I have just visited a tunnelling contractor's survey department. They look ahead of the face with seismic surveys and want a three-head pneumatic impact source on a compact wheel loader with pallet forks. It strikes the rock and doesn't drill. Ten machines a year; their own fitters will look after them.

**The blow**
- At least 100 J, one every 6 s, with the heads fired in turn. One faulty head mustn't end the shift.
- It strikes the tunnel floor, which is never flat, and benches up to 2 m high.
- Air at 7 bar. Site power is 230 V, and we may draw 600 W.
- Their recorder needs a pulse at the instant of impact, over a BNC lead.
- A head will sometimes fire over a hole. That mustn't break it.

**The loader**
- 1,600 kg on the forks, 500 mm from the heel, on top of the survey rig's own weight. Forks are ISO 2328 class 2A.
- At most 2.1 m wide, 3.1 m high and 7 m long, and 6.5 t for their trailer.
- It must turn within a 5 m radius, measured over everything that sticks out.
- 15 km/h on the level, and 15 % ramps fully loaded.
- All four wheels stay on the ground with one on a 150 mm rock.
- Closed cab with roll-over protection to ISO 3471.

**Safety and surroundings**
- Wet, dark, dusty, with muck underfoot.
- Anyone in the cab, at the rig or beside the recorder must be able to stop both rig and loader.
- Fitters work under the raised boom and beside the steering, so both must be securable.

**Our side**
We are a plate-cutting, turning and welding shop. Our big weldments hold ±1 mm on a gap and ±3 mm on a pitch. Ten a year won't carry press tools or casting patterns.

## Design

## What decides the size

Three cases govern: a 100 J blow from 7 bar, the same blow with no rock under it, and 1,600 kg on the forks with the boom level. The tunnel sets the turning circle.

| Choice | Taken | Alternative | Why it loses |
|---|---|---|---|
| Steering | frame hinged midway, ±40° | rigid frame, rear wheels steering 35° | counterweight sweeps 5.3 m |
| Uneven ground | rear axle rocks ±8° | both axles fixed | a wheel lifts on the rock |
| Pressing heads down | one feed per head | one feed, rigid plate | the plate lands on the highest lump |
| Striker bore | 45 mm | 32 mm | 0.7 × 804 mm² × 180 mm = 101 J before any loss |

With 1,150 mm from hinge to each axle, the turning centre lies 1,150/tan 20° = 3,160 mm from the middle of each axle. With the boom low, the farthest point is the deck's corner, 520 mm out and 2,110 mm ahead of the axle. It sweeps 4.24 m.

## Getting 100 J out of 7 bar

A 45 mm striker with 180 mm stroke offers 0.7 × 1,590 × 180 = 200 J. I expect about 130 J after hose, valve and exhaust losses. For the 1.84 kg striker that is 12 m/s.

The barrel must fill within hundredths of a second, and a small solenoid valve with a 1.5 mm passage can't do that. It therefore only pilots a poppet on a 15 mm throat. At 4 mm lift the poppet opens π × 15 × 4 = 188 mm², more than the throat's 177. A 2 L store behind the column feeds all three heads. Air at 1 bar brings the striker home in about 3 s.

One stroke holds 0.29 L, or 2.3 L of free air. With the passages I allow 3 L, so ten blows a minute take 30 L/min of the compressor's 49 or so.

## Three heads round one column

The heads stand at the front and both sides of a 90 mm square column, bolted to a platform that is clamped to the forks. Each slides on a size 20 rail under its own 63 × 200 air cylinder. Feed, striker and anvil share one axis, so preload and recoil put no tipping moment on the rail.

Recoil is 0.7 × 1,590 = 1,113 N and the feed presses with 2,180 N. A 40 mm cylinder would give 880 N and let the foot lift. With the platform at working height the feeds stand 140 mm out, leaving 60 mm for hollows.

## When there is no rock

The anvil hangs in a shoe under three rubber springs. In a blank blow it pulls on three polyurethane springs of 460 N/mm. At 11.1 mm these absorb ½ × 1,380 × 11.1² = 85 J. A rubber cushion under the anvil's circlip takes about 26 J more. Together that is just the 110 J I estimate to reach them, at 5.1 kN a spring of the 5.5 allowed. This is too close for an estimate: the energy must be worked out before release, and stronger springs fitted if it comes out above the 129 J or so that 5.5 kN a spring allows.

## Boom, hinge and drive

| Axis | Needed | Available |
|---|---|---|
| Lift, two 80/45 cylinders at 235 bar | 59 kN m, boom level: payload 43, the rest estimated dead weight | at least 67 kN m |
| Tilt, one 90/50 cylinder | about 13.3 kN m | at least 15.5 kN m |
| Drive, two axles | 73.6 kN × 0.178 × 0.54 m = 7.1 kN m, with 3 % rolling drag | 2 × 5 kN m |
| Steering, one 63/35 cylinder | at standstill, to be tested | 5.5 to 13 kN m |
| Each feed | 1.1 kN | 2.2 kN |

Each axle has a 45 cm³ piston motor and 20:1 gearing, fed by one pump on a 50 kW diesel. Three counterweight slabs, 1,080 kg at 3.5 m behind the front axle, give 37 kN m against the payload's 34.

The main pivots use 50 mm pins in two 40 mm long bushes. If lift and tilt cylinders both reach relief pressure, a boom-root pin sees up to 195 kN, or 49 MPa on the bushes. The frame hinge has two pins 540 mm apart.

Our weldments are too coarse for bare pivots. The steering hinge, rocking axle and boom ends therefore get shims, 0 to 6 mm a side, to bring the float down to 0.5 mm.

## Materials and processes for ten a year

| Pieces | Material | Process | What it asks of the shape |
|---|---|---|---|
| Frames, boom, carriage | S355; the carriage's top bar S690 | laser, welded | flat plates, mostly 20 and 25 mm |
| Pivot collars and bosses | S355 | turned | bored in line after welding |
| Pins | 42CrMo4 | turned, hardened, ground | plain diameters |
| Cab, hood, tanks, fenders | S235 | laser, saw, rolls | large radii and square tube |
| Striker, anvil | 42CrMo4 | turned, hardened | round throughout |
| Barrel | stainless 304 | honed tube | straight bore |
| Yokes | 6061 | sawn, welded | mitred square bar |
| Shoes, mount plates | 7075 | laser | flat, 10 mm |
| Firing poppet | acetal | turned | two milled slots |
| Roof cap | ASA | vacuum-formed | 45° draft; the only purpose-made forming tool |

Engine, pumps, axles, cylinders, forks, rails, compressor and glass are bought.

## Air, leads and stopping

Hoses cross the steering hinge in one clamped bundle, and those to the heads hang in loops that roll with the feeds. Column, console and pedals have their ports under the floor, so no oil line enters the cab. A shock sensor on each shoe drives a small comparator, and its pulse reaches a BNC socket on the recorder operator's pendant.

Stop buttons on the control box, pendant, console and both front fenders lie in series. Any one dumps the air store, vents the feeds and sets the parking brakes at once. The engine also drives the steering, so a delay relay stops it only 8 s later. Fully loaded at 20 km/h down a 15 % ramp, the brakes' 2 × 4.5 kN m hold back 16.7 kN against the slope's 10.9, and the 7.5 t stand still after about 7 s; this is to be tested.

With the hammer removed, a plug with three links closes the cab's stop lead. It leads the run relay's current through both channels, so the cab's and the fenders' buttons keep working. The box's reset is then missing, and a button let out within the 8 s would free the brakes at once. The run relay therefore holds itself in, and only the key's start position sets it again.

## Building and servicing

Weld the frames, bore the pivots, paint, then press in the bushes. Front and rear axle follow, then engine and hood. The two frames are then pinned together at the steering hinge and get their wheels. The cab goes on complete, and its nuts are reached from below. Boom, carriage and forks come next. The hammer is built on the bench and bolts to the platform with four M12.

Every main pivot pin has a grease nipple and a bolted flag. A bar locks the steering, and a channel laid over a lift rod props the boom.

## Check against the brief

| Target | Verdict |
|---|---|
| 100 J a blow | about 130 J estimated; to be tested |
| Blow every 6 s | 5 s planned; to be tested |
| Floor and 2 m benches | met: full lift raises the anvils 2.2 m with the column plumb |
| 7 bar, 230 V, 600 W | met: the compressor's 450 W and the 24 V supply's 53 W make 503 W, plus the supply's losses, if both run at full load; a 550 W compressor would make it 603; the smaller one's air, about 60 × 450/550 = 49 L/min, is ample by calculation, to be tested |
| Blank blow | open: the energy reaching the springs must be worked out before release, then tested |
| One head faulty | met for a jammed or dead head, as each has its own feed and firing valve; still open for a leaking one, which would drain the shared store: a stop button empties the store, the head's hose is pulled out of the distributor, and the port needs a 16 mm plug, which isn't in the model yet and must be added to the cab; a ball valve in the hose would be quicker, but opened under pressure its rush of air could throw the poppet open and fire the head |
| Recorder pulse | provided; timing to be tested |
| 1,600 kg | lift and tilt suffice, and the forks' 1,750 kg leave 150 for the rig, whose weight and longer overhang must still be reckoned against them; but the rig fills the forks, so a pallet only fits with it taken off; whether both must ever ride together is a question to the contractor; tipping at full lock to be tested |
| Class 2A forks | met: 407 mm over the bars |
| Width, height, length | met: 1.85, 2.75 and about 6.2 m against 2.1, 3.1 and 7 |
| 6.5 t | 5.9 t estimated; to be weighed |
| 5 m turning radius | met: 4.24 m |
| 150 mm rock | met: 1,440 × sin 8° = 200 mm |
| 15 km/h, 15 % ramp | 20 km/h and enough torque by calculation; to be tested |
| ISO 3471 | to be tested; only the mounts are sized, for 33 kN a bolt; posts and rails must first be calculated for the standard's forces and energy |
| Wet, dark, dusty | lamps and seals are fitted; sealing, and grip on the steps with muck underfoot, to be tested |
| Stops from three places | met: on a 2 m bench the rig's own button is about 3.1 m up, but those on the front fenders stay at 1.25 m |
| Boom and steering securable | boom met: the prop takes the cylinders' 161 kN at 101 MPa against S355's 355, with room for the boom's weight; steering lock fitted but not shown to hold: 100 kN put 204 MPa of shear on each 25 mm pin, whose steel and bending must be worked out |

One more weak spot remains. At the tilt cylinder's relief pressure, the notch roots in the carriage's top bar would pass the yield of S355 locally, and a crack there could drop the load. The bar is therefore of S690. Its fatigue life must still be worked out, and that holds up the release.

design.py (build123d, millimetres) builds the pieces and their assembly, and ends with product, the parts list, where each made piece names the folder of its shop programs. Its other words: bodies: what moves as one, the first standing still; joins: how the copies of a body hold; joints: a tree, each at 0 in the pose drawn; stops: copies that meet at the end of a range; loops: pins that close a linkage; couples: gears, screws, belts and cables; rolls: how it runs on the floor; springs: their two ends; cables: drawn only; order: each copy with the way it comes from, and how far; show: about six seconds of the product at work; along: threaded on before the wire is fixed; bends: pressed aside as the other moves; carries: the load of its use; yearly: how many are made in a year; spec: the ratings, loads, sizes and flows of such a product; drives: what moves each axis; tools: tool points with their payload. Part 1 of 7:

FILE: design.py
"""Three-head pneumatic seismic impact source on an articulated wheel loader. The front axle is at y = 0; the machine faces -y."""
import math
from contextlib import contextmanager

from build123d import *


SIDES = (1, -1)
X, Y, Z = Vector(1, 0, 0), Vector(0, 1, 0), Vector(0, 0, 1)
LOW = (Align.CENTER, Align.CENTER, Align.MIN)
HIGH = (Align.CENTER, Align.CENTER, Align.MAX)
CLEAR = {3: 3.4, 4: 4.5, 5: 5.5, 6: 6.6, 8: 9, 10: 11, 12: 13.5, 20: 22}  # clearance holes, ISO 273
WELD_GAP = 0.4  # a cut hole over what is welded into it

# ---------------------------------------------------------------- wheels and axles
TYRE_R, TYRE_W, LUGS, LUG_H = 540, 405, 24, 24  # 405/70 R20
RIM_R, RIM_W, DISC_T = 254, 330, 12
TRACK = 1440
WHEELBASE = 2300
WHEEL_PCD, WHEEL_BOLTS = 275, 8
HUB_FACE = 20  # the hub's flange, out from the middle of the tyre
AXLE_TUBE_R, AXLE_BOWL_R, AXLE_NOSE, SPINDLE_R = 75, 150, 240, 55
HUB_RATIO, BEVEL_RATIO = 6, 10 / 3
HUB_BEARINGS_X, MOTOR_BOLTS = (620, 725), (120, 120)
PARK_PORT, PARK_D = (-230, 190), 70  # the parking brake's spring cylinder
AXLE_BOLTS = [(s * x, y) for s in SIDES for x in (335, 395) for y in (-95, 95)]
ROCK_Z, ROCK, ROCK_GAP = 770, 8, 300  # the rear axle's pin, its swing, the room between its plates

# ---------------------------------------------------------------- pivots, as (y, z)
ARM_PIVOT, TOOL_PIVOT = (600, 1560), (-1300, 830)
LEVER_PIVOT, LEVER_TOP = (-750, 1445), (-650, 1835)
LEVER_FOOT, LINK_PIVOT = (-715, 950), (-1260, 1080)
TILT_BASE, LIFT_BASE, LIFT_EYE = (495, 1400), (514, 1170), (-440, 1060)
LIFT_RANGE, TILT_RANGE, STEER = [-20, 68], [-110, 45], 40  # the tilt is counted from the boom: at full height the forks still tip 42 forward
PLATE, THICK_PLATE = 20, 25
BIG, SMALL = 50, 40  # the two sizes of pin
COLLAR = {BIG: (100, 15, 70), SMALL: (80, 13, 56)}  # flange, its height, spigot
BOSS = {BIG: (90, 55), SMALL: (70, 44)}  # outside, seat of the bush
BUSH_L = {BIG: 40, SMALL: 30}
WIDE_GAP, NARROW_GAP, LEVER_GAP, END_FLOAT = 100, 74, 124, 2  # between the lugs of a pivot
COLLAR_PLAY, PIN_PLAY, PIN_STEP, PIN_STUB, PIN_TAIL = 0.1, 0.05, 6, 14, 5
FLAG, FLAG_T, FLAG_TIP_R, FLAG_BOSS_D = {BIG: (36, 78), SMALL: (30, 62)}, 10, 16, 22  # a flag keeps each pin in and stops it turning: radius of its eye, reach of its bolt
THRUST_D, THRUST_BORE, THRUST_T, THRUST_FLOAT = 78, 50.2, 2, 0.5  # washers of the steering hinge, the rocking axle and the arms
SHIM_D, SHIM_BORE, SHIM_PACK = 80, 51, 3  # beside each, 0 to 6 of shims are chosen at assembly: they take up the weldments' +-1 on a gap and +-3 on a pitch
THRUST_ROOM = 2 * (THRUST_T + SHIM_PACK) + THRUST_FLOAT
ARM_GRIP, LEVER_GRIP, ROCK_GRIP = (gap + 2 * (PLATE + COLLAR[BIG][1]) for gap in (WIDE_GAP, LEVER_GAP, ROCK_GAP))
RAM_GRIP = NARROW_GAP + 2 * (PLATE + COLLAR[SMALL][1])
NIPPLE_D, NIPPLE_DEEP, GREASE_WAY, GREASE_CROSS, GREASE_REACH = 10, 9, 9, 5, 97  # M10 x 1
RAM_EYE_R, RAM_NECK, RAM_BASE, RAM_PISTON, RAM_GLAND = 45, 90, 25, 50, 45
HOLDING_VALVE = (70, 56, 50)  # on the piston side of the lift and tilt cylinders
LIFT_RAM = (80, 95, 45, 840, 565, True)  # bore, tube, rod, closed length, stroke, load-holding valve
TILT_RAM = (90, 105, 50, 930, 550, True)
STEER_RAM = (63, 75, 35, 720, 320, False)

# ---------------------------------------------------------------- front frame
AXLE_PLATE_Z, BACK_Y, BACK_HALF, BACK_Z = 720, 860, 310, (430, 1230)
DECK_Z = AXLE_PLATE_Z + THICK_PLATE
ARM_ROOT_X, ARM_TIP_X = 215, 365  # the arms splay toward the carriage
RAM_NOTCH = [(280, -130, 10), (280, -60, 20), (168, -60, 20), (168, -130, 3)]  # the lowered lift cylinders lie in these
AXLE_PLATE_HALF = [*RAM_NOTCH[::-1], (430, -130, 20), (430, 140, 40), (BACK_HALF, 300, 80), (BACK_HALF, BACK_Y, 0)]
AXLE_PLATE = AXLE_PLATE_HALF + [(-x, y, r) for x, y, r in AXLE_PLATE_HALF[::-1]]
HINGE_GUSSET = [(BACK_Y, BACK_Z[0] + 10), (BACK_Y, AXLE_PLATE_Z), (420, AXLE_PLATE_Z), (420, AXLE_PLATE_Z - 30, 20), (BACK_Y - 60, BACK_Z[0] + 10, 40)]
TOWER = [(BACK_Y, DECK_Z, 0), (BACK_Y - 60, BACK_Z[1], 60), (*ARM_PIVOT, 85), (*TILT_BASE, 85)]
INNER_PLATE = [(-120, DECK_Z, 0), *TOWER, (200, 1120, -180), (-80, 800, 40)]
OUTER_PLATE = [(330, DECK_Z, 0), *TOWER]
ACCESS_D, FLAG_ROOM, HOSE_WAY_D, HOSE_WAY = 70, 5, 150, (-70, 860)
DECK_WAY = (0, 560)
BUNDLE_D, BUNDLE_FOOT_X, BUNDLE_FOOT_T = 116, -92, 6  # a clamp on each side of the steering hinge takes the hoses' pull
BUNDLE_BOLT = (HOSE_WAY[0] + BUNDLE_FOOT_X, HOSE_WAY[1])
TOWER_PLATE_Y, TOWER_PLATE_Z = 620, (1000, 1500)
HINGE_Y, HINGE_ZS, HINGE_HALF, HINGE_R = WHEELBASE / 2, (480, 1020), 220, 85
STEER_Z, STEER_FRONT, STEER_REAR, LUG_R = 750, (220, 1060), (290, 1950), 55
STEER_STOP_FACE, STEER_STOP_ROOT = (170, 230), (200, 400)  # along the lower tongue's edge, and across the bulkhead
LOCK_X, LOCK_YS, LOCK_Z, LOCK_R, LOCK_BAR_T = -260, (930, 1350), 600, 45, 15  # frame lock, ISO 10570: 100 kN at twice the steering torque
LOCK_L = LOCK_YS[1] - LOCK_YS[0]
LOCK_HOLES = [(LOCK_X, LOCK_YS[1]), (LOCK_X + LOCK_L, LOCK_YS[1])]
HITCH_D, HITCH_HOLE, HITCH_L, COTTER_D, COTTER_Z = 25, 26, 50, 4, 37.2
VALVE_AT, VALVE_BOLTS = (0, 760), [(-105, 0), (105, 0)]
STAY, STAY_WALL, TAPPED_WALL = 50, 4, 8  # square tube of lamp arms, fender stays and platform; the thick wall takes M8
LAMP_X, LAMP_Y, LAMP_ROOT_Z, LAMP_SHELF_Z, LAMP_SLOPE = 655, 720, 1164, 1398, 30
LAMP_SHELF, LAMP = (150, 70, 10), (196, 122, 110)
SIGN, SIGN_AT, SIGN_SCREWS = (280, 90, 3), (575, 1352), [(-55, -7), (105, -7)]
FENDER_T, FENDER_R = 3, 200
FRONT_FENDER, FRONT_FENDER_X = [(-290, 1105), (-160, 1163), (260, 1163), (600, 860), (630, 640)], (520, 845)
REAR_FENDER, REAR_FENDER_X = [(-570, 1020), (-350, 1215), (350, 1215), (570, 1020)], (515, 905)  # about the rear axle
FENDER_BOLT_INSET, FENDER_CORNER = 70, 40
SKIRT_H, SKIRT_INSET = 40, 5  # under both edges of a front fender
FENDER_STOP_AT, FENDER_STOP_STUDS = (sum(FRONT_FENDER_X) / 2, -70, FRONT_FENDER[1][1] + FENDER_T / 2), [(-20, 0), (20, 0)]  # a stop button within reach when the rig is raised
EYE_FOOT, EYE_OUT, EYE_R, EYE_HOLE, FRONT_EYE_AT, REAR_EYE_AT = 140, 55, 48, 45, (720, 790), (3280, 550)  # for towing and lashing, one on each side of each frame

# ---------------------------------------------------------------- rear frame
FRAME_HALF, FRAME_Y, FRAME_Z = 450, (1420, 3400), (400, 1110)
FRAME_IN = FRAME_HALF - PLATE
NOTCH_Z = ROCK_Z - (ROCK_Z - TYRE_R - AXLE_TUBE_R) / math.cos(math.radians(ROCK)) + FRAME_HALF * math.tan(math.radians(ROCK))  # the axle stops here
FRAME_SIDE = [(FRAME_Y[0], FRAME_Z[0]), (2050, FRAME_Z[0], 40), (WHEELBASE - 120, NOTCH_Z, 30), (WHEELBASE + 120, NOTCH_Z, 30), (2550, 480, 40), (FRAME_Y[1], 520), (FRAME_Y[1], FRAME_Z[1]), (FRAME_Y[0], FRAME_Z[1])]
RAM_WINDOW, RAM_WINDOW_X = (230, 130), 240
ROCK_PLATE_Z, TAIL_Z = (700, 880), 500
BEARER_W, CAB_BEARER_W, CAB_BEARER_T, CAB_MOUNT_X, CAB_MOUNT_YS = 120, 160, 20, 370, (1480, 2390)
CAB_MOUNT_D, CAB_MOUNT_H, CAB_MOUNT_SEAT, REBOUND_H, SNUBBER_D, SNUBBER_T = 90, 28, 45, 22, 100, 12  # captive mounts: a roll-over by ISO 3471 pulls 33 kN on a bolt
BEARER_WAY_D, BEARER_WAY_Y = 90, 1468  # hoses and leads drop through the front bearer
ENGINE_BEARER_Z, ENGINE_MOUNT_X, ENGINE_MOUNT_YS, CRANK_Z, FLYWHEEL_Y = 730, 300, (2680, 3120), 990, 2530  # the crank pulley stands 35 from the fan's shroud
MOUNT_D, MOUNT_H, MOUNT_STUD = 75, 50, 37
MOUNT_CUP = (95, 6, 44)  # outside, wall, height: a cup round each mount stops the engine after 4 in any level direction
PUMP_BOLTS, PUMP_PILOT, PUMP_HALF = [(-73, 0), (73, 0)], (101.6, 9.7), 58  # SAE J744 B, two bolts
COOLER_HALF, COOLER_Z, COOLER_T, COOLER_EAR_T, COOLER_BOLTS = 330, (1000, 1490), 90, 6, [(s * 372, z) for s in SIDES for z in (1030, 1080)]
FAN_Y, FAN_Z, SHROUD_D, SHROUD_HALF = 3250, 1240, 460, 270
BELLY_Z, BELLY_L, BELLY_T, BELLY_NOTCH = 420, 400, 10, 130  # through its notches a socket reaches the cab's front nuts
BATTERY_AT, BATTERY_BOLTS, BATTERY_POSTS, BATTERY_H = (335, 2800), [(0, -155), (0, 155)], [(55, 110), (55, -110)], 175  # behind the left hood door; posts: plus, minus
SHELF_X, SHELF_L, SHELF_T, SHELF_TAP = (240, FRAME_HALF - 2), 360, 10, 14
SHELF_BOLTS = [(FRAME_IN + PLATE / 2 - 2, BATTERY_AT[1] + 140 * k) for k in (-1, 0, 1)]
CUTOFF_AT, CUTOFF_BOLTS, CUTOFF = (1950, 1020), [(-48, 0), (48, 0)], (70, 70, 60)
HORN_AT = (-340, 1080)
PROP, PROP_WALL, PROP_L, PROP_AT, PROP_BOLT_ZS, PROP_PIN_D, PROP_PIN_Y = (65, 75), 8, 480, (2880, 660), (60, 420), 10, 59  # lift arm support, ISO 10533
TANK, TANK_WALL, TANK_Y, TANK_Z, TANK_END_T = 300, 6, 1570, (520, 990), 6
TANK_FLOOR_T, HAND_HOLE, COVER_D, COVER_T, COVER_PCD, COVER_GASKET_T, COVER_GAP, DRAIN_D = 12, 130, 200, 10, 170, 2, 1.6, 18  # the tanks are cleaned and drained from below
FILTER_AT, FILTER_BOLTS, FILTER_OUT, FILTER_HEAD = (2930, 1000), [(-58, 0), (58, 0)], 60, (84, 60)
NECK_PITCH, NECK_THREAD = 2, 20
NECK_D, NECK_BORE, NECK_H, NECK_AT, TANK_PORT_D, TANK_PORT_ZS = 60, 50, 50, (40, -60), 32, (60, 300)  # ports: outlet and return
STEP, STEP_W, STEP_T, STEP_ZS = [(0, 60), (0, 0), (130, 0), (130, 30)], 240, 4, (560, 820)
STEP_CHEEK = [(0, -35), (138, -8, 6), (138, 32, 6), (0, 66)]
SLAB, SLAB_ZS, SLAB_BOLT_X, SLAB_TAP = (1400, 230, 150), (530, 680, 830), 330, 45
HOOD_Y, HOOD_TOP_Z, HOOD_T, HOOD_R = 2520, 1780, 3, 200
HOOD_LINE = [(HOOD_Y, HOOD_TOP_Z), (FRAME_Y[1] + 15, 1660), (FRAME_Y[1] + 15, FRAME_Z[1] + 2)]
HOOD_BOLTS = [(2560, 1070), (2650, 1070), (3000, 1070), (3340, 1070)]
HOOD_NOTCH, LOUVRE, LOUVRE_PITCH, STACK_AT, STACK_D = (2700, 2900), (260, 18), 40, (-230, 2900), 60
GRILLE, GRILLE_PITCH, GRILLE_Z = (290, 32), (302, 40), 1299  # with the tail plate's notch 0.21 m2: 1.3 m3/s pass at 60 Pa
HOOD_DOOR_Y, HOOD_DOOR_Z, HOOD_DOOR_LAP, HOOD_HINGE_ZS, HOOD_POST, HOOD_LAND = (2590, 3290), (1240, 1620), 20, (1320, 1530), (32, 6), 6
REAR_LAMP, REAR_LAMP_X, REAR_LAMP_Z, REAR_LAMP_STUDS = (90, 220, 30), 380, 1340, [(0, -75), (0, 75)]
ALARM, ALARM_Z, ALARM_STUDS, LEAD_BOSS_D, HOOD_STUD_L = (100, 70, 40), 1170, [(-35, 0), (35, 0)], 12, 12

# ---------------------------------------------------------------- cab
CAB_HALF, CAB_Y, POST, POST_WALL = 505, (1250, 2500), 60, 4
FLOOR_Z, FLOOR_T, EAVES_Z, ROOF_T, PANEL_T, GLASS_T = FRAME_Z[1] + CAB_BEARER_T + CAB_MOUNT_H, 20, 2450, 4, 3, 6
SILL_Z = FLOOR_Z + FLOOR_T
POST_X, POST_YS = CAB_HALF - POST / 2, (CAB_Y[0] + POST / 2, 2030, CAB_Y[1] - POST / 2)
FRONT_WAIST_Z, REAR_WAIST_Z, GLASS_LAP = 1655, 1900, 20
DOOR_Y, DOOR_Z, DOOR_T, DOOR_RIM, LOCK_RIM = (1290, 2015), (1235, 2470), 5, 55, 100
DOOR_HINGE, DOOR_HINGE_ZS, DOOR_HINGE_D, DOOR_HINGE_L = (CAB_HALF + 10, DOOR_Y[1] + math.sqrt(10**2 - DOOR_T**2)), (1450, 2250), 20, 70
LATCH_Z, BUTTON_Y, BUTTON_D, BUTTON_HOLE, BUTTON_L = 1560, 40, 16, 16.5, 12
DOOR_OPEN, DOOR_STUD_AT, DOOR_STUD_L, DOOR_BALL_D = 172, (1625, 1252), 35, 22  # the open door's ball snaps into a rubber socket with 150 N; a 10 degree slope pulls with 32
ROOF_CAP_H, ROOF_CAP_T, ROOF_CAP_RIM, ROOF_CAP_DRAFT = 28, 4, 30, 45
DOOR_SILL_Z, DOOR_SEAL, DOOR_SEAL_SQUEEZE = DOOR_Z[0] - 3, (16, 11), 3  # the sill rail's middle; the seal's width and depth
WORK_LAMP_X, WORK_LAMP_D, BLIND_L, BLIND_SCREWS = 390, 66, 400, [(-150, 0), (150, 0)]
WIPER_L, WIPER_ARM, WIPER_SWING, WIPER_PITCH, WIPER_Z = 500, 600, 36, 50, 1590  # two parallel arms keep the blade upright; it parks on the driver's right
WIPER_BOSS_D, WIPER_SQUARE, WIPER_PIN, WIPER_HUB_Z, WIPER_SCREWS = 20, 7, 8, (18, 28), [(-55, 0), (55, 0)]
WIPER_PIVOTS = [(s * WIPER_PITCH / 2, 0) for s in (-1, 1)]  # driven arm, guide arm
BREAKER_AT, BREAKER_SCREWS = (1982, 1850), [(0, -85), (0, 85)]  # with this hammer the right-hand window is the second way out, ISO 2867
MIRROR, MIRROR_X, MIRROR_Z, MIRROR_ROD = (142, 254, 50), 770, 2295, 16
MIRROR_ARM = [(CAB_HALF, 2430), (CAB_HALF + 60, 2430), (MIRROR_X, 2478), (MIRROR_X, 2330)]  # (x, z)
RAIL_D, RAIL_WALL, RAIL_BEND = 20, 2, 40
POST_RAIL = [(CAB_HALF, 2110), (595, 2110), (595, 1400), (CAB_HALF, 1400)]  # (x, z)
DOOR_RAIL = [(CAB_HALF + DOOR_T, 2385), (645, 2385), (645, 1690), (CAB_HALF + DOOR_T, 1690)]
BEACON_X, BEACON_Z, BEACON_D = 575, 2620, 116
BEACON_POLE = [(CAB_HALF, 2490), (BEACON_X, 2490), (BEACON_X, BEACON_Z + 30)]
SEAT_AT, SEAT_BOLTS = (0, 2120), [(x, y) for x in (-190, 190) for y in (-170, 170)]
SEAT_H, DASH_H, CONSOLE_H = 280, 440, 450  # the cushion lies 1052 under the roof
COLUMN_AT, CONSOLE_AT, PEDALS_AT, HEATER_AT = (0, 1440), (-350, 1950), (-220, 1420), (240, 1380)
COLUMN_WAY, CONSOLE_WAY, PEDALS_WAY, HEATER_WAY = (0, 1455, 100), (*CONSOLE_AT, 90), (-160, 1462, 70), (240, 1455, 60)  # (x, y, diameter): each unit's ports face down through the floor, and its foot shuts the hole
HEATER, HEATER_BOLTS, INTAKE_Z, INTAKE_SLOT, INTAKE_PITCH = (160, 230, 330), [(-95, 0), (95, 0)], 160, (110, 12), 20
VENT_AT, VENT_D = (300, 1825), 50
HATCH, HATCH_AT, HATCH_LAP, HATCH_T = (440, 220), (0, 1705), 30, 5
GROMMET_T, RIVET_NUT_D, RIVET_NUT_HEAD, LAMP_STUD_L = 4, 11, 1.5, 21
FOOT_BOLTS = [(0, -85), (0, 85)]

# ---------------------------------------------------------------- boom and linkage
SPLAY = math.atan2(ARM_TIP_X - ARM_ROOT_X, ARM_PIVOT[0] - TOOL_PIVOT[0])
ARM_SKIN_T, ARM_LAND = 8, 10
TUBE_STUB, TUBE_CAP_T, TUBE_CAP_SINK = 10, 10, 5  # the cross tube passes through both arms
ARM_T = PLATE + 2 * ARM_SKIN_T
CROSS_TUBE, CROSS_TUBE_D, CROSS_TUBE_WALL = (-480, 1255), 194, 16
ARM_LINE = [(*TOOL_PIVOT, 75), (-1130, 1060, 280), (-330, 790, -350), (*ARM_PIVOT, 80), (-380, 1130, 370), (-1300, 1270, -340)]
ARM_WINDOW = [(-220, 1320, 50), (330, 1490, 30), (-230, 1390, 50)]
LEVER_LINE = [(*LEVER_FOOT, 55), (-376, 1241, -300), (*LEVER_PIVOT, 125), (*LEVER_TOP, 55), (*LEVER_PIVOT, 150)]
WEB_T, WEB_INSET, UPPER_WEB, LOWER_WEB, WEB_NOTCH = 10, 8, (0, 320), (25, 340), (40, 100)  # webs: from, to along the lever's leg
LINK_EYE_R, LINK_WAIST, LEVER_FLAG_TURN = 52, 32, -70
COUPLERS_AT = (-800, 1120)
ARM_CLAMPS, ARM_CLAMP_PITCH, ARM_HOSE_D, ARM_HOSE_OUT = [(0, 1515, 15), (-400, 1425, 15)], 30, 19, 24  # on each arm's inner face: place and slope
LEVER_STUD_AT, WEB_HOLE_D, WEB_HOLE_AT = (-690, 1630), 8, (12, 100)

# ---------------------------------------------------------------- carriage and forks: ISO 2328 class 2A
FORK_X, FORK_W, FORK_T, FORK_L, FORK_Z, FORK_TOP = 210, 100, 40, 1000, 665, 1185
CARRIAGE_H, CARRIAGE_DROP, LIP, LIP_H, LIP_ANGLE, HOOK_PLAY = 407, 76, 16, 13, 20, 1  # over the bars; from the blade's underside to the lower bar; the lips that the hooks grip
CARRIAGE_Y, CARRIAGE_W, CARRIAGE_Z, BAR_H = -1480, 1200, (FORK_Z - FORK_T + CARRIAGE_DROP, FORK_Z - FORK_T + CARRIAGE_DROP + CARRIAGE_H), 90
CARRIAGE_BACK = CARRIAGE_Y + THICK_PLATE
NOTCH, NOTCH_PITCH, END_STOP_X, UPRIGHT_X = (16, LIP_H), 140, 578, 310
TOP_TUBE, TOP_TUBE_D, TOP_TUBE_WALL = (-1375, 1195), 76.1, 12.5
RIB_X = ARM_TIP_X - WIDE_GAP / 2 - PLATE
STIFFENER_W, STIFFENER_ZS = 80, (CARRIAGE_Z[0] + BAR_H - PLATE, CARRIAGE_Z[1] - BAR_H + PLATE)  # a flat on edge behind each bar, from rib to rib
HOOK_ROOM = [(CARRIAGE_BACK + 30, CARRIAGE_Z[1] - 25, 0), (CARRIAGE_BACK, CARRIAGE_Z[1] - 25, 0)]  # the forks' hooks slide past here

# ---------------------------------------------------------------- platform
BEAM_YS, BEAM_L, SHORT_BAR_Y = (-2060, -1760), 590, -2190
CLAMP_PITCH, SHORT_BAR_L, STRAP = 130, 170, (170, 40, 15)
CRUSH_D, CRUSH_SEAT = 16, 16.2  # sleeves keep the clamp bolts from crushing the tubes
PLATFORM_Z = FORK_Z + STAY
CHEEK_X, CHEEK_T, CHEEK_Z, BRACKET_T, BRACKET_HALF = 55, 10, (590, 790), 12, 70
PROFILE, PROFILE_YS, PROFILE_X = 40, (-2000, -1820), (-295, 500)
SLOT = [(4.1, 0), (4.1, 4.3), (8, 4.3), (8, 7), (3.5, 12.2)]  # half of a slot 8: across, deep
BOARD, BOARD_AT, BOARD_SCREW_XS = (330, 380, 15), (355, -1920), (-60, 80)
BOARD_Z = PLATFORM_Z + PROFILE
VESSEL_R, VESSEL_Z, VESSEL_KNUCKLE = 157, (18, 205), 55
COMPRESSOR_FEET = [(-79, -148), (138, 96), (-119, 119)]
COMPRESSOR_MOTOR, HANDLE_TOP, STRAP_X, STRAP_W = (15, 290, 75), (-50, 436, 10), -14, 25
SADDLE_BOLTS, HEAD_SCREWS = [(-85, 15), (65, 15)], [(20, -28), (46, -28)]  # of the compressor
REEL_X, REEL_R, REEL_Z, REEL_TAB_X = -147, 126, 138, 55

# ---------------------------------------------------------------- hammer: heights are those over the floor, feed 140 out
HAMMER_Y, COLUMN, COLUMN_WALL, COLUMN_Z = -2345, 90, 5, (150, 788)
UNIT_TURNS = (0, -90, 90)  # front, right, left, as the driver sees them
CAP_PLATE, CAP_SCREW_PITCH, GUSSET = (144, COLUMN, 12), 50, (27, 70, 6)
PAD, PAD_Z, PAD_BOLTS = (76, 200, 20), 688, [(x, z) for x in (-22, 22) for z in (-70, 70)]  # turned over on the same bolts, the hammer fires at the roof
TOP_Z, TOP_T, TIE_T = COLUMN_Z[1] + CAP_PLATE[2], 10, 5
TOP_PLATE = [(-158, 45, 10), (-158, -48, 10), (-45, -160, 10), (135, -165, 10), (158, -45, 10), (158, 45, 10), (80, 105, 10), (-80, 105, 10)]
EYE_AT, SWITCH_AT, MANIFOLD_AT, MANIFOLD_SCREWS = (-66, -100), (-104, -64), (0, 78), [(-58, 0), (58, 0)]
FEED_BORE, FEED_STROKE, FEED_OUT, FEED_E, FEED_L, FEED_CAP = 63, 200, 140, 75, 321, 40.5  # ISO 15552
FEED_TG, FEED_COLLAR, FEED_ROD, FEED_WH, FEED_AM, G38 = 56.5, 45, 20, 37, 32, 16.66
RAIL_L, RAIL_W, RAIL_H, RAIL_PITCH, RAIL_HOLES, RAIL_SINK = 420, 20, 17.5, 60, 7, 8.5  # profile rail 20
GUIDE_H, BLOCK_L, BLOCK_W, BLOCK_HOLES, BLOCK_PITCH = 30, 77.5, 44, (32, 36), 100
YOKE, YOKE_EDGE, LEG_X, YOKE_TOP, LEG_TAP, BOX_TAP, COUPLING_STUD = 25, 3, 53, 568, 12, 6, 22
LEG_HOLE_D, LEG_HOLE_DEEP, LEG_HOLE_ZS = 8, 6, (152, 535)
SADDLE, SADDLE_Z, SADDLE_FLOOR, SADDLE_SCREW_Z = (2 * LEG_X + YOKE, 180, 25), 302, 8, 72
UNIT_R = COLUMN / 2 + GUIDE_H + SADDLE[2] + YOKE / 2
FLANGE_T, LOWER_FLANGE_Z, UPPER_FLANGE_Z = 10, 130, 442
LOWER_FLANGE = [(-LEG_X, 0, 20), (0, -8, 42), (LEG_X, 0, 20), (0, 0, 42)]
UPPER_FLANGE = [(-LEG_X, 0, 22), (0, -50, 22), (LEG_X, 0, 22), (0, -6, 42)]
EAR_HOLE = (0, -57, 11)
BORE, BARREL_D, SPIGOT_D, SOCKET_PLAY, SOCKET_L = 45, 55, 54, 0.1, 12
REAR_SOCKET_Z, BARREL_FLOAT = UPPER_FLANGE_Z + FLANGE_T + SOCKET_L, 1  # the float takes up the welded yoke's error
BARREL_Z = (LOWER_FLANGE_Z - SOCKET_L, REAR_SOCKET_Z - BARREL_FLOAT)
SEAL_ROOT, SEAL_CORD, SEAL_GROOVE, SEAL_INSET, BAND_Z, BAND_H = 50, 2.5, 3.4, 6, 268, 14  # seals
CAP_D, CAP_PCD, FRONT_CAP_H, REAR_CAP_H = 80, 67, 54, 34
FRONT_CAP_Z = LOWER_FLANGE_Z - FRONT_CAP_H
CHAMBER_D, SLEEVE_D, SLEEVE_L, EXHAUST_Z, G18, G14, G12 = 46, 34, 20, 32.5, 9.73, 13.16, 20.955  # the striker can overrun by 23 into the chamber
PAD_D, PAD_BORE, PAD_T, PAD_SINK = 44, 24, 5, 4  # the striker's rest pad
STRIKER_D, STRIKER_L, STRIKER_STROKE, NOSE_D, NOSE_L = 44.2, 160, 180, 30, 10
WEAR_ROOT, WEAR_W, WEAR_ZS, PISTON_SEAL_ROOT, PISTON_SEAL_W, PISTON_SEAL_Z = 41, 10, (25, 128), 37.5, 3.2, 148  # the seal's groove is to ISO 7425-1
GLIDE_BORE, GLIDE_O_RING = 41.9, (37, 2.5)  # the PTFE ring slides, the O-ring under it stands still
STRIKER_Z = REAR_SOCKET_Z + PAD_SINK - PAD_T - STRIKER_L
BUFFER, BUFFER_H, BUFFER_R = (32, 13.5, 32), 30, 61
REBOUND, REBOUND_SPRING_H, THICK_WASHER = (32, 13.5, 40), 39, (30, 8.4, 5)  # three of these and the anvil's cushion catch a blank blow's 110 J at 15.3 kN and 28 % of their lengths
FOOT_BOLT_HOLE, FOOT_TRAVEL = 10.5, 7  # the feed presses the foot in by 2; after 7 the anvil's shoulder meets the mount plate
MOUNT_PLATE_T, SHOE_T, FOOT_LOBE, FOOT_WEB, SENSOR_AT, SENSOR_LOBE = 10, 10, 16, 48, (39, -22), 10
SHOE_Z = FRONT_CAP_Z - MOUNT_PLATE_T - BUFFER_H - SHOE_T
ANVIL_TIP_D, ANVIL_FLAT_D, ANVIL_DOME, ANVIL_COLLAR_D, ANVIL_COLLAR_H, ANVIL_SEAT, ANVIL_SHANK = 36, 12, 30, 50, 10, 40, 30
ANVIL_TOP = STRIKER_Z - STRIKER_STROKE
CUSHION_D, CUSHION_BORE, CUSHION_T, THRUST_PLATE_T = 65, 41, 12, 5  # 90 Shore A, 7.7 MPa in a blank blow
ANVIL_CLIP = (37.5, 1.75, 4.4)  # the circlip's groove, thickness and width: it bears 51 kN
TRIGGER, TRIGGER_Z, TRIGGER_WALL, TRIGGER_CORNER, TRIGGER_LID_T = (48, 58, 30), 221, 3, 14, 2
TRIGGER_LID_SCREWS, TRIGGER_SCREW_PITCH, TRIGGER_PORT_Z, TRIGGER_BOARD, PCB_T, SPACER_H = (39, 49), 32, 20, (30, 40), 1.6, 3
TRIGGER_PORT_WALL, GASKET_T, GASKET_SQUEEZED = 8, 1, 0.8
STORE_D, STORE_Y, STORE_Z, STORE_FOOT_T = 102, 106, (245, 525), 4  # the air store behind the column
STORE_SCREWS, STORE_BOSS_Z, OUTLET_Z, OUTLET_X, OUTLET_PITCH = [(s * 15, z) for s in SIDES for z in (230, 545)], 535, 27, 36, 26
INLET_Y, INLET_Z, FIRING_HOSE, FIRING_BORE, PILOT_TUBE = 37, 54, 16, 12, 4  # the firing valve's inlet and hose
VALVE_FLANGE_T, VALVE_D, VALVE_H, VALVE_BORE, VALVE_DEEP, VALVE_PORT_Z, VALVE_RECESS = 4, 44, 40, 26, 35, 16, (35, 2)  # the firing valve: a poppet on the rear cap's throat
THROAT_D, THROTTLE_Z, PILOT_Y, PILOT = 15, 26, 10, (15, 42, 15)
POPPET_STEM, POPPET_PLAY, POPPET_PISTON, POPPET_RIM, POPPET_STROKE, POPPET_SEAL = 18, 0.2, (24, 30), 14, 4, (22.5, 2, 2.7)  # seal: root, cord, groove
POPPET_SLOT = 4  # two of them cross the rim, and let pilot air into the spring's pocket at full lift
SPRING_D, SPRING_WIRE, SPRING_POCKET, SPRING_SEAT_Z = 10, 1.25, 11, 12  # 33 long, fitted to 23, it presses with 40 N, and 56 N at full lift
BOND_AT, FEED_LOCK_L = (50, -150), 48  # the top plate's earth screw

# ---------------------------------------------------------------- control box: its x runs along the machine, its y upward, its z to the right
BOX, BOX_T, BOX_TRAY_H, BOX_LID_H, BOX_PLAY = (160, 240, 84), 1.5, 78.5, 24, 0.2
FOAM, CLINCH_HOLE = 6, 4.2  # the lid's seal is squeezed to 4
TRAY = tuple(v - 2 * (BOX_T + BOX_PLAY) for v in BOX[:2])
BOX_MOUNT_D, BOX_MOUNT = 25, 30
BOX_AT = (62, HAMMER_Y - 130, TOP_Z + TOP_T + BOX_MOUNT + TRAY[1] / 2)
SOCKETS = [(x, y - 47 * k) for x, y in ((-62, 82), (-38, 62)) for k in range(4)]
BOX_MOUNTS = [(x, z) for x in (-15, 55) for z in (17, 45)]
LID_SCREW_X, LID_SCREW_Z = 68, 66
AERIAL_AT, CAB_SOCKET_AT, STOP_AT, GLAND_AT = (-50, 32), (0, 32), (52, 32), (-58, 34)
RESET_AT = (-50, 70)  # on the lid
SUPPLY_AT, SUPPLY_SCREWS, DIN_AT, DIN_SCREWS = (30, -42), [(0, -27.5), (0, 27.5)], (8, 55), [(-26, 0), (26, 0)]
MAIN_BOARD, MAIN_BOARD_AT, MAIN_BOARD_HOLES, STANDOFF_H = (110, 80), (10, -50), (100, 70), 10
SUPPLY_HEADER, RELAY_HEADER, VALVE_HEADER, BREAK_HEADER, BUS_HEADER, RADIO_AT = (-41, -33), (-12, -34), (46, 14), (46, -18), (-47, 0), (0, 2)  # on the main board
TRIGGER_HEADERS, HEADER_PITCH = [(-40 + 14 * k, 32) for k in range(3)], 2.5
MAINS_PLUG_AT, MAINS_PLUG, PENDANT_AT, PENDANT = (1330, -2860), (52, 130), (1450, -2900), (68, 68, 53)


# ================================================================ outlines and plain shapes
def on(angle, radius):
    return radius * math.cos(math.radians(angle)), radius * math.sin(math.radians(angle))


def grid(across, along):
    return [(s * across / 2, t * along / 2) for s in SIDES for t in SIDES]


def bent(points, radii, closed=False):
    """Lines through the points, each corner rounded by its radius."""
    points, corners = [Vector(*p) for p in points], []
    for k, (p, r) in enumerate(zip(points, radii)):
        if not r or not closed and k in (0, len(points) - 1):
            corners.append((p, None, p))
            continue
        a, b = (points[k - 1] - p).normalized(), (points[(k + 1) % len(points)] - p).normalized()
        half = math.acos(a.dot(b)) / 2
        corners.append((p + a * (r / math.tan(half)), p + (a + b).normalized() * (r / math.sin(half) - r), p + b * (r / math.tan(half))))
    edges = []
    for k, (first, middle, last) in enumerate(corners):
        if middle is not None:
            edges.append(Edge.make_three_point_arc(first, middle, last))
        ahead = corners[(k + 1) % len(corners)][0]
        if (closed or k < len(corners) - 1) and (ahead - last).length > 1e-6:
            edges.append(Edge.make_line(last, ahead))
    return Wire(edges)


def upward(wire):
    face = Face(wire)
    return face if face.normal_at().Z > 0 else -face


def rounded(corners):
    """A flat outline through corners (x, y) or (x, y, radius)."""
    return upward(bent([c[:2] for c in corners], [c[2] if len(c) > 2 else 0 for c in corners], closed=True))


def tangent(a, b):
    """Where a line leaves circle a and meets circle b, going counter-clockwise, and its outward direction."""
    out = math.degrees(math.atan2(b[1] - a[1], b[0] - a[0]) - math.acos((a[2] - b[2]) / math.dist(a[:2], b[:2])))
    return Vector(*a[:2]) + Vector(*on(out, a[2])), Vector(*b[:2]) + Vector(*on(out, b[2])), out


def wrapped(circles, grow=0):
    """A flat outline drawn counter-clockwise round circles (x, y, radius); a negative radius is a hollow."""
    circles, edges = [(x, y, r + grow) for x, y, r in circles], []
    lines = [tangent(a, b) for a, b in zip(circles, circles[1:] + circles[:1])]
    for k, (x, y, r) in enumerate(circles):
        (_, first, come), (last, ahead, go) = lines[k - 1], lines[k]
        if (last - first).length > 1e-6:
            turn = (go - come) % 360 if r > 0 else -((come - go) % 360)
            edges.append(Edge.make_three_point_arc(first, Vector(x, y) + Vector(*on(come + turn / 2, r)), last))
        edges.append(Edge.make_line(last, ahead))
    return upward(Wire(edges))


def strip(line, thickness, radius):
    """The section of a bent sheet about its middle line, with that inside radius."""
    points, left, right = [Vector(*p) for p in line], [], []
    ways = [(b - a).normalized() for a, b in zip(points, points[1:])]
    for p, a, b in zip(points, ways[:1] + ways, ways + ways[-1:]):
        out, turn = Z.cross(a + b) * (thickness / 2 / (1 + a.dot(b))), a.cross(b).Z
        for side, edge in zip(SIDES, (left, right)):
            q = p + out * side
            edge.append((q.X, q.Y, 0 if abs(turn) < 1e-9 else radius + thickness * (turn * side < 0)))
    return rounded(right + left[::-1])


def lathe(profile, axis=Axis.Z):
    """A closed profile of (diameter, height) or (diameter, height, corner radius), turned about z, or about x or y."""
    plane = Plane.XZ if axis == Axis.Z else Plane(x_dir=Y, z_dir=-Z, origin=(0, 0, 0)) if axis == Axis.X else Plane.XY
    return Solid.revolve(plane * rounded([(p[0] / 2, *p[1:]) for p in profile]), 360, axis)


def rod(d, start, end):
    start, end = Vector(*start), Vector(*end)
    return Solid.make_cylinder(d / 2, (end - start).length, Plane(start, z_dir=end - start))


def block(xs, ys, zs, edge=0):
    solid = Solid.make_box(xs[1] - xs[0], ys[1] - ys[0], zs[1] - zs[0], Plane((xs[0], ys[0], zs[0])))
    return solid.fillet(edge, solid.edges()) if edge else solid


def pipe(points, d, radius, wall=0):
    path = bent(points, [radius] * len(points))
    plane = Plane(points[0], z_dir=Vector(*points[1]) - Vector(*points[0]))
    return Solid.sweep(Face(Wire.make_circle(d / 2, plane), [Wire.make_circle(d / 2 - wall, plane)] if wall else []), path)


def square_tube(size, wall, length):
    """Cold-formed square tube along z from 0."""
    with BuildPart() as tube:
        with BuildSketch():
            RectangleRounded(size, size, 1.5 * wall)
            RectangleRounded(size - 2 * wall, size - 2 * wall, 0.5 * wall, mode=Mode.SUBTRACT)
        extrude(amount=length)
    return tube.part


def mitre(z, angle):
    """The saw's plane through the axis at z; it rises along x by that angle."""
    return Plane((0, 0, z), z_dir=(-math.sin(math.radians(angle)), 0, math.cos(math.radians(angle))))


def ring(outside, bore, height):
    return lathe([(bore, 0), (outside, 0), (outside, height), (bore, height)])


def hexagon(flats, z0, z1):
    bevel = 0.06 * flats
    prism = Solid.extrude(Pos(0, 0, z0) * rounded([on(60 * k, flats / math.sqrt(3)) for k in range(6)]), (0, 0, z1 - z0))
    return prism & lathe([(0, z0), (0.99 * flats, z0), (1.2 * flats, z0 + bevel), (1.2 * flats, z1 - bevel), (0.99 * flats, z1), (0, z1)])


def along(line, k, share, out):
    """A point of a fender's k-th straight, that far to its left, and the direction to the left."""
    a, b = Vector(*line[k]), Vector(*line[k + 1])
    left = Z.cross((b - a).normalized())
    return a + (b - a) * share + left * out, left


FRONT_STAYS = [along(FRONT_FENDER, 2, share, (FENDER_T + STAY) / 2) for share in (0.47, 0.76)]
REAR_STAYS = [along(REAR_FENDER, k, share, -(FENDER_T + STAY) / 2) for k, share in ((0, 0.25), (2, 0.75))]
TOWER_X = ARM_ROOT_X + WIDE_GAP / 2 + PLATE  # the outer face of the front frame
LAMP_ARM_L = (LAMP_SHELF_Z - LAMP_ROOT_Z) / math.sin(math.radians(LAMP_SLOPE))
CROSS_TUBE_HALF = round(ARM_ROOT_X + (ARM_PIVOT[0] - CROSS_TUBE[0] + CROSS_TUBE_D / 2) * math.tan(SPLAY) + ARM_T / 2 + TUBE_STUB)
LINK_L = math.dist(LEVER_FOOT, LINK_PIVOT)
CAP_SCREWS = [on(45 + 90 * k, CAP_PCD / 2) for k in range(4)]
BUFFERS = [on(270 + 120 * k, BUFFER_R) for k in range(3)]
RAIL_SCREW_ZS = [RAIL_L / 2 + RAIL_PITCH * (k - RAIL_HOLES // 2) for k in range(RAIL_HOLES)]
FEED_AXES = [on(270 + turn, UNIT_R) for turn in UNIT_TURNS]
FEED_SCREWS = [(x + u, y + v) for x, y in FEED_AXES for u, v in grid(FEED_TG, FEED_TG)]
TIE_SCREWS = [p for p in FEED_SCREWS if abs(p[0]) < UNIT_R]
BOX_STUDS = [(BOX_AT[0] + z, BOX_AT[1] - HAMMER_Y + x) for x, z in BOX_MOUNTS]
SADDLE_BLOCK_SCREWS = [(x, s * BLOCK_PITCH / 2 + y) for s in SIDES for x, y in grid(*BLOCK_HOLES)]
SADDLE_LEG_SCREWS = grid(2 * LEG_X, 2 * SADDLE_SCREW_Z)
LEG_Z = LOWER_FLANGE_Z + FLANGE_T
PAD_Y = HAMMER_Y + COLUMN / 2 + PAD[2]  # where the hammer meets its bracket


def turned(p, about, angle):
    return Vector(*about) + (Vector(*p) - Vector(*about)).rotate(Axis.Z, angle)


def lever_stop(tilt, k):
    """With the carriage at that tilt: the way from the cross tube to the lever's k-th edge, and the gap between them."""
    reach, leg = turned(LINK_PIVOT, TOOL_PIVOT, -tilt) - Vector(*LEVER_PIVOT), Vector(*LEVER_FOOT) - Vector(*LEVER_PIVOT)
    spread = math.acos((leg.length**2 + reach.length**2 - LINK_L**2) / (2 * leg.length * reach.length))
    turn = math.degrees(math.atan2(reach.Y, reach.X) + spread - math.atan2(leg.Y, leg.X))
    start, _, out = tangent(*LEVER_LINE[k:k + 2])
    way = -Vector(*on(out + turn, 1))
    return way, (turned(start, LEVER_PIVOT, turn) - Vector(*CROSS_TUBE)).dot(way) - CROSS_TUBE_D / 2


STOP_W, STOP_PAD_T = NARROW_GAP + 2 * PLATE, 6
LEVER_STOPS = {"Rollback stop": lever_stop(TILT_RANGE[1], 0), "Dump stop": lever_stop(TILT_RANGE[0], 2)}  # they keep the linkage off its dead centres


def shifted(points, at):
    return [(at[0] + x, at[1] + y) for x, y in points]


def fender_bolts(span):
    return [span[0] + FENDER_BOLT_INSET, span[1] - FENDER_BOLT_INSET]


# ================================================================ pivots
def collar(pin):
    """Welded into a lug and bored in line with its fellow."""
    flange, height, spigot = COLLAR[pin]
    bore = pin + COLLAR_PLAY
    with BuildPart() as part:
        with BuildSketch(Plane.XZ):
            add(rounded([(d / 2, z) for d, z in [(bore, 1 - PLATE), (bore + 2, -PLATE), (spigot - 2, -PLATE), (spigot, 1 - PLATE), (spigot, 0), (flange, 0), (flange, height - 2), (flange - 4, height), (bore + 2, height), (bore, height - 1)]]))
        revolve(axis=Axis.Z)
    return part.part


def boss(pin, length):
    """Welded through an arm; a bush is pressed into each end."""
    outside, seat = BOSS[pin]
    with BuildPart() as part:
        Cylinder(outside / 2, length)
        Hole(seat / 2)
        chamfer(part.edges().filter_by(GeomType.CIRCLE), 1)
    return part.part


def pin_line(size, grip):
    d, tip, stub = size - PIN_PLAY, -grip - PIN_TAIL, size - PIN_STEP
    return [(0, tip), (d - 3, tip), (d, tip + 1.5), (d, 0), (stub, 0), (stub, PIN_STUB - 1), (stub - 2, PIN_STUB), (0, PIN_STUB)]


def grease_outlet(grip):
    return -min(grip / 2, GREASE_REACH)


def pin(size, grip):
    """The flag is welded on its stub; grease goes in there and out at the bushes."""
    outlet = grease_outlet(grip)
    with BuildPart() as part:
        with BuildSketch(Plane.XZ):
            add(rounded([(d / 2, z) for d, z in pin_line(size, grip)]))
        revolve(axis=Axis.Z)
        with Locations((0, 0, PIN_STUB)):
            Hole(GREASE_WAY / 2, PIN_STUB - outlet)
            Hole(NIPPLE_D / 2, NIPPLE_DEEP)
        add(rod(GREASE_CROSS, (0, 0, outlet + GREASE_CROSS), (size, 0, outlet + GREASE_CROSS)), mode=Mode.SUBTRACT)
    return part.part


def make_big_collar():
    return collar(BIG)


def make_small_collar():
    return collar(SMALL)


def make_arm_boss():
    return boss(BIG, WIDE_GAP - THRUST_ROOM)


def make_lever_boss():
    return boss(BIG, LEVER_GAP - END_FLOAT)


def make_link_boss():
    return boss(SMALL, NARROW_GAP - END_FLOAT)


def make_arm_pin():
    return pin(BIG, ARM_GRIP)


def make_lever_pin():
    return pin(BIG, LEVER_GRIP)


def make_rock_pin():
    return pin(BIG, ROCK_GRIP)


def make_ram_pin():
    return pin(SMALL, RAM_GRIP)


BIG_SEAT, SMALL_SEAT, BOSS_SEAT = COLLAR[BIG][2] + WELD_GAP, COLLAR[SMALL][2] + WELD_GAP, BOSS[BIG][0] + WELD_GAP


def plate(outline, thickness, *holes):
    """A cut plate lying on z = 0; each row of holes is a diameter and its places."""
    with BuildPart() as part:
        with BuildSketch():
            add(outline)
            for d, spots in holes:
                with Locations(*spots):
                    Circle(d / 2, mode=Mode.SUBTRACT)
        extrude(amount=thickness)
    return part.part


def panel(xs, ys, corner=0):
    return rounded([(xs[0], ys[0], corner), (xs[1], ys[0], corner), (xs[1], ys[1], corner), (xs[0], ys[1], corner)])


def centred(width, height, corner=0):
    return panel((-width / 2, width / 2), (-height / 2, height / 2), corner)


def drilled_tube(size, wall, length, d, heights, through=False, way=Y):
    """Square tube with cross holes in one wall, or in both."""
    with BuildPart() as part:
        add(square_tube(size, wall, length))
        for z in heights:
            add(rod(d, Z * z - way * (size * through), Z * z + way * size), mode=Mode.SUBTRACT)
    return part.part


def flag_outline(size, grow=0, at=(0, 0)):
    eye, reach = FLAG[size]
    return wrapped([(*at, eye), (at[0] + reach, at[1], FLAG_TIP_R)], grow)


def flag(size):
    return plate(flag_outline(size), FLAG_T, (size - PIN_STEP + WELD_GAP, [(0, 0)]), (CLEAR[10], [(FLAG[size][1], 0)]))


def make_big_flag():
    return flag(BIG)


def make_small_flag():
    return flag(SMALL)


def tapped_boss(height):
    """M10; welded on a lug, as high as the collar beside it."""
    with BuildPart() as part:
        Cylinder(FLAG_BOSS_D / 2, height, align=LOW)
        Hole(5)
    return part.part


def make_tall_boss():
    return tapped_boss(COLLAR[BIG][1])


def make_short_boss():
    return tapped_boss(COLLAR[SMALL][1])


# ================================================================ front frame
def make_axle_plate():
    return plate(rounded(AXLE_PLATE), THICK_PLATE, (CLEAR[20], AXLE_BOLTS), (HOSE_WAY_D, [DECK_WAY]), (10, shifted(VALVE_BOLTS, VALVE_AT)))


def tower_side(outline, *holes):
    with BuildPart() as part:
        add(plate(wrapped(outline), PLATE, (BIG_SEAT, [ARM_PIVOT]), (SMALL_SEAT, [LIFT_BASE]), *holes))
        extrude(flag_outline(SMALL, FLAG_ROOM, TILT_BASE), amount=PLATE, mode=Mode.SUBTRACT)  # the tilt cylinder's pin goes in through this
    return part.part


def make_inner_plate():
    return tower_side(INNER_PLATE, (ACCESS_D, [(HOSE_WAY[1] - 120, 1000)]))

def make_outer_plate():
    return tower_side(OUTER_PLATE, (10, [(LIFT_BASE[0] + FLAG[SMALL][1], LIFT_BASE[1])]))


def make_back_plate():
    return plate(panel((-BACK_HALF, BACK_HALF), BACK_Z, 20), PLATE, (HOSE_WAY_D - 20, [HOSE_WAY]), (8, [BUNDLE_BOLT]))


TOWER_HALF = ARM_ROOT_X - WIDE_GAP / 2 - PLATE


def make_tower_plate():
    return plate(panel((-TOWER_HALF, TOWER_HALF), TOWER_PLATE_Z), THICK_PLATE)


def make_tilt_lug():
    return plate(wrapped([(TOWER_PLATE_Y, TILT_BASE[1] - 130, 0), (TOWER_PLATE_Y, TILT_BASE[1] + 90, 0), (*TILT_BASE, LUG_R)]), PLATE, (SMALL_SEAT, [TILT_BASE]))


TONGUE = [(-HINGE_HALF, BACK_Y + PLATE - HINGE_Y, 0), (HINGE_HALF, BACK_Y + PLATE - HINGE_Y, 0), (0, 0, HINGE_R)]


def make_hinge_tongue():
    return plate(wrapped(TONGUE), THICK_PLATE, (BOSS_SEAT, [(0, 0)]))


def make_hinge_gusset():
    """Two of them carry the lower tongue's 47 kN into the axle plate, at 22 MPa."""
    return plate(rounded(HINGE_GUSSET), PLATE)


def make_lock_lug():
    root = BACK_Y + PLATE
    return plate(wrapped([(LOCK_X - LOCK_R, root, 0), (LOCK_X + 2 * LOCK_R, root, 0), (LOCK_X, LOCK_YS[0], LOCK_R)]), PLATE, (HITCH_HOLE, [(LOCK_X, LOCK_YS[0])]))


def make_front_steering_lug():
    root = BACK_Y + PLATE
    return plate(wrapped([(STEER_FRONT[0] - 120, root, 0), (STEER_FRONT[0] + 70, root, 0), (*STEER_FRONT, LUG_R)]), PLATE, (SMALL_SEAT, [STEER_FRONT]))


def make_tow_eye():
    return plate(wrapped([(-EYE_FOOT / 2, 0, 0), (EYE_FOOT / 2, 0, 0), (0, EYE_OUT, EYE_R)]), PLATE, (EYE_HOLE, [(0, EYE_OUT)]))


def make_lamp_arm():
    with BuildPart() as part:
        with Locations((0, 0, -STAY)):
            add(square_tube(STAY, STAY_WALL, LAMP_ARM_L + 3 * STAY))
        split(bisect_by=mitre(0, LAMP_SLOPE), keep=Keep.TOP)
        split(bisect_by=mitre(LAMP_ARM_L, LAMP_SLOPE - 90), keep=Keep.BOTTOM)
    return part.part


LAMP_ARM_TOP_X = TOWER_X + LAMP_ARM_L * math.cos(math.radians(LAMP_SLOPE))


def make_lamp_shelf():
    return plate(centred(*LAMP_SHELF[:2], 10), LAMP_SHELF[2], (10, [(LAMP_X - LAMP_ARM_TOP_X, 0)]))


def make_sign_plate():
    return plate(centred(*SIGN[:2], 6), SIGN[2], (CLEAR[6], SIGN_SCREWS))


FRONT_STAY_TAPS, REAR_STAY_TAPS = ([x - root for x in fender_bolts(span)] for span, root in ((FRONT_FENDER_X, TOWER_X), (REAR_FENDER_X, FRAME_HALF)))


def make_front_stay():
    return drilled_tube(STAY, TAPPED_WALL, FRONT_FENDER_X[1] - 20 - TOWER_X, 8, FRONT_STAY_TAPS)


def make_rear_stay():
    return drilled_tube(STAY, TAPPED_WALL, REAR_FENDER_X[1] - 20 - FRAME_HALF, 8, REAR_STAY_TAPS)


def fender(line, span, stays):
    width = span[1] - span[0]
    with BuildPart() as part:
        with BuildSketch():
            add(strip(line, FENDER_T, FENDER_R))
        extrude(amount=width)
        tips = [e for e in part.edges() if abs(e.length - FENDER_T) < 1e-4 and min(math.dist(tuple(e.center())[:2], end) for end in (line[0], line[-1])) < 1e-3]
        fillet(tips, FENDER_CORNER)
        for at, left in stays:
            for z in fender_bolts((0, width)):
                add(rod(CLEAR[8], at + Z * z - left * STAY, at + Z * z + left * STAY), mode=Mode.SUBTRACT)
    return part.part


def make_front_fender():
    x, y, z = FENDER_STOP_AT
    with BuildPart() as part:
        add(fender(FRONT_FENDER, FRONT_FENDER_X, FRONT_STAYS))
        for u, v in FENDER_STOP_STUDS:
            at = Vector(y + v, z, x + u - FRONT_FENDER_X[0])
            add(rod(CLEAR[6], at - Y * (2 * FENDER_T), at + Y * FENDER_T), mode=Mode.SUBTRACT)
    return part.part


def make_fender_skirt():
    points = [Vector(*p) for p in FRONT_FENDER]
    ways = [(b - a).normalized() for a, b in zip(points, points[1:])]
    points[0], points[-1] = points[0] + ways[0] * FENDER_CORNER, points[-1] - ways[-1] * FENDER_CORNER
    line = [p - Z.cross(a + b) * ((FENDER_T + SKIRT_H) / 2 / (1 + a.dot(b))) for p, a, b in zip(points, ways[:1] + ways, ways + ways[-1:])]
    return plate(strip(line, SKIRT_H, FENDER_R - SKIRT_H), FENDER_T)


def make_rear_fender():
    return fender(REAR_FENDER, REAR_FENDER_X, REAR_STAYS)


# ================================================================ rear frame
def make_bulkhead():
    with BuildPart() as part:
        with BuildSketch():
            add(panel((-FRAME_HALF, FRAME_HALF), FRAME_Z))
            with Locations((RAM_WINDOW_X, STEER_Z)):
                RectangleRounded(*RAM_WINDOW, 40, mode=Mode.SUBTRACT)  # the steering cylinder swings in it
            with Locations(HOSE_WAY):
                Circle(HOSE_WAY_D / 2 - 10, mode=Mode.SUBTRACT)
            with Locations(BUNDLE_BOLT, HORN_AT):
                Circle(4, mode=Mode.SUBTRACT)  # M8 for hose clamp and horn
        extrude(amount=PLATE)
    return part.part


def make_clevis_plate():
    root = FRAME_Y[0] - PLATE - HINGE_Y
    return plate(wrapped([(0, 0, HINGE_R), (HINGE_HALF, root, 0), (-HINGE_HALF, root, 0)]), PLATE, (BIG_SEAT, [(0, 0)]))


def make_steering_stop():
    """At full lock the lower tongue's edge lies on its face."""
    root, nose, _ = tangent(*TONGUE[1:])
    face = [turned(nose + (root - nose).normalized() * run, (0, 0), STEER) for run in STEER_STOP_FACE]
    return plate(rounded([*[(p.X, p.Y, 5) for p in face], *[(x, FRAME_Y[0] - PLATE - HINGE_Y) for x in STEER_STOP_ROOT[::-1]]]), THICK_PLATE)


def make_lock_shelf():
    (first, y), (last, _), root = *LOCK_HOLES, FRAME_Y[0] - PLATE
    return plate(wrapped([(first, y, LOCK_R), (last, y, LOCK_R), (last + LOCK_R, root, 0), (first - LOCK_R, root, 0)]), PLATE, (HITCH_HOLE, LOCK_HOLES))


def make_lock_bar():
    return plate(wrapped([(0, 0, LOCK_R - 7), (LOCK_L, 0, LOCK_R - 7)]), LOCK_BAR_T, (HITCH_HOLE, [(0, 0), (LOCK_L, 0)]))


TANK_PORTS = [(TANK_Y, TANK_Z[0] + z) for z in TANK_PORT_ZS]
SHELF_TAPS = [(y, FRAME_Z[1], x - FRAME_IN) for x, y in SHELF_BOLTS]
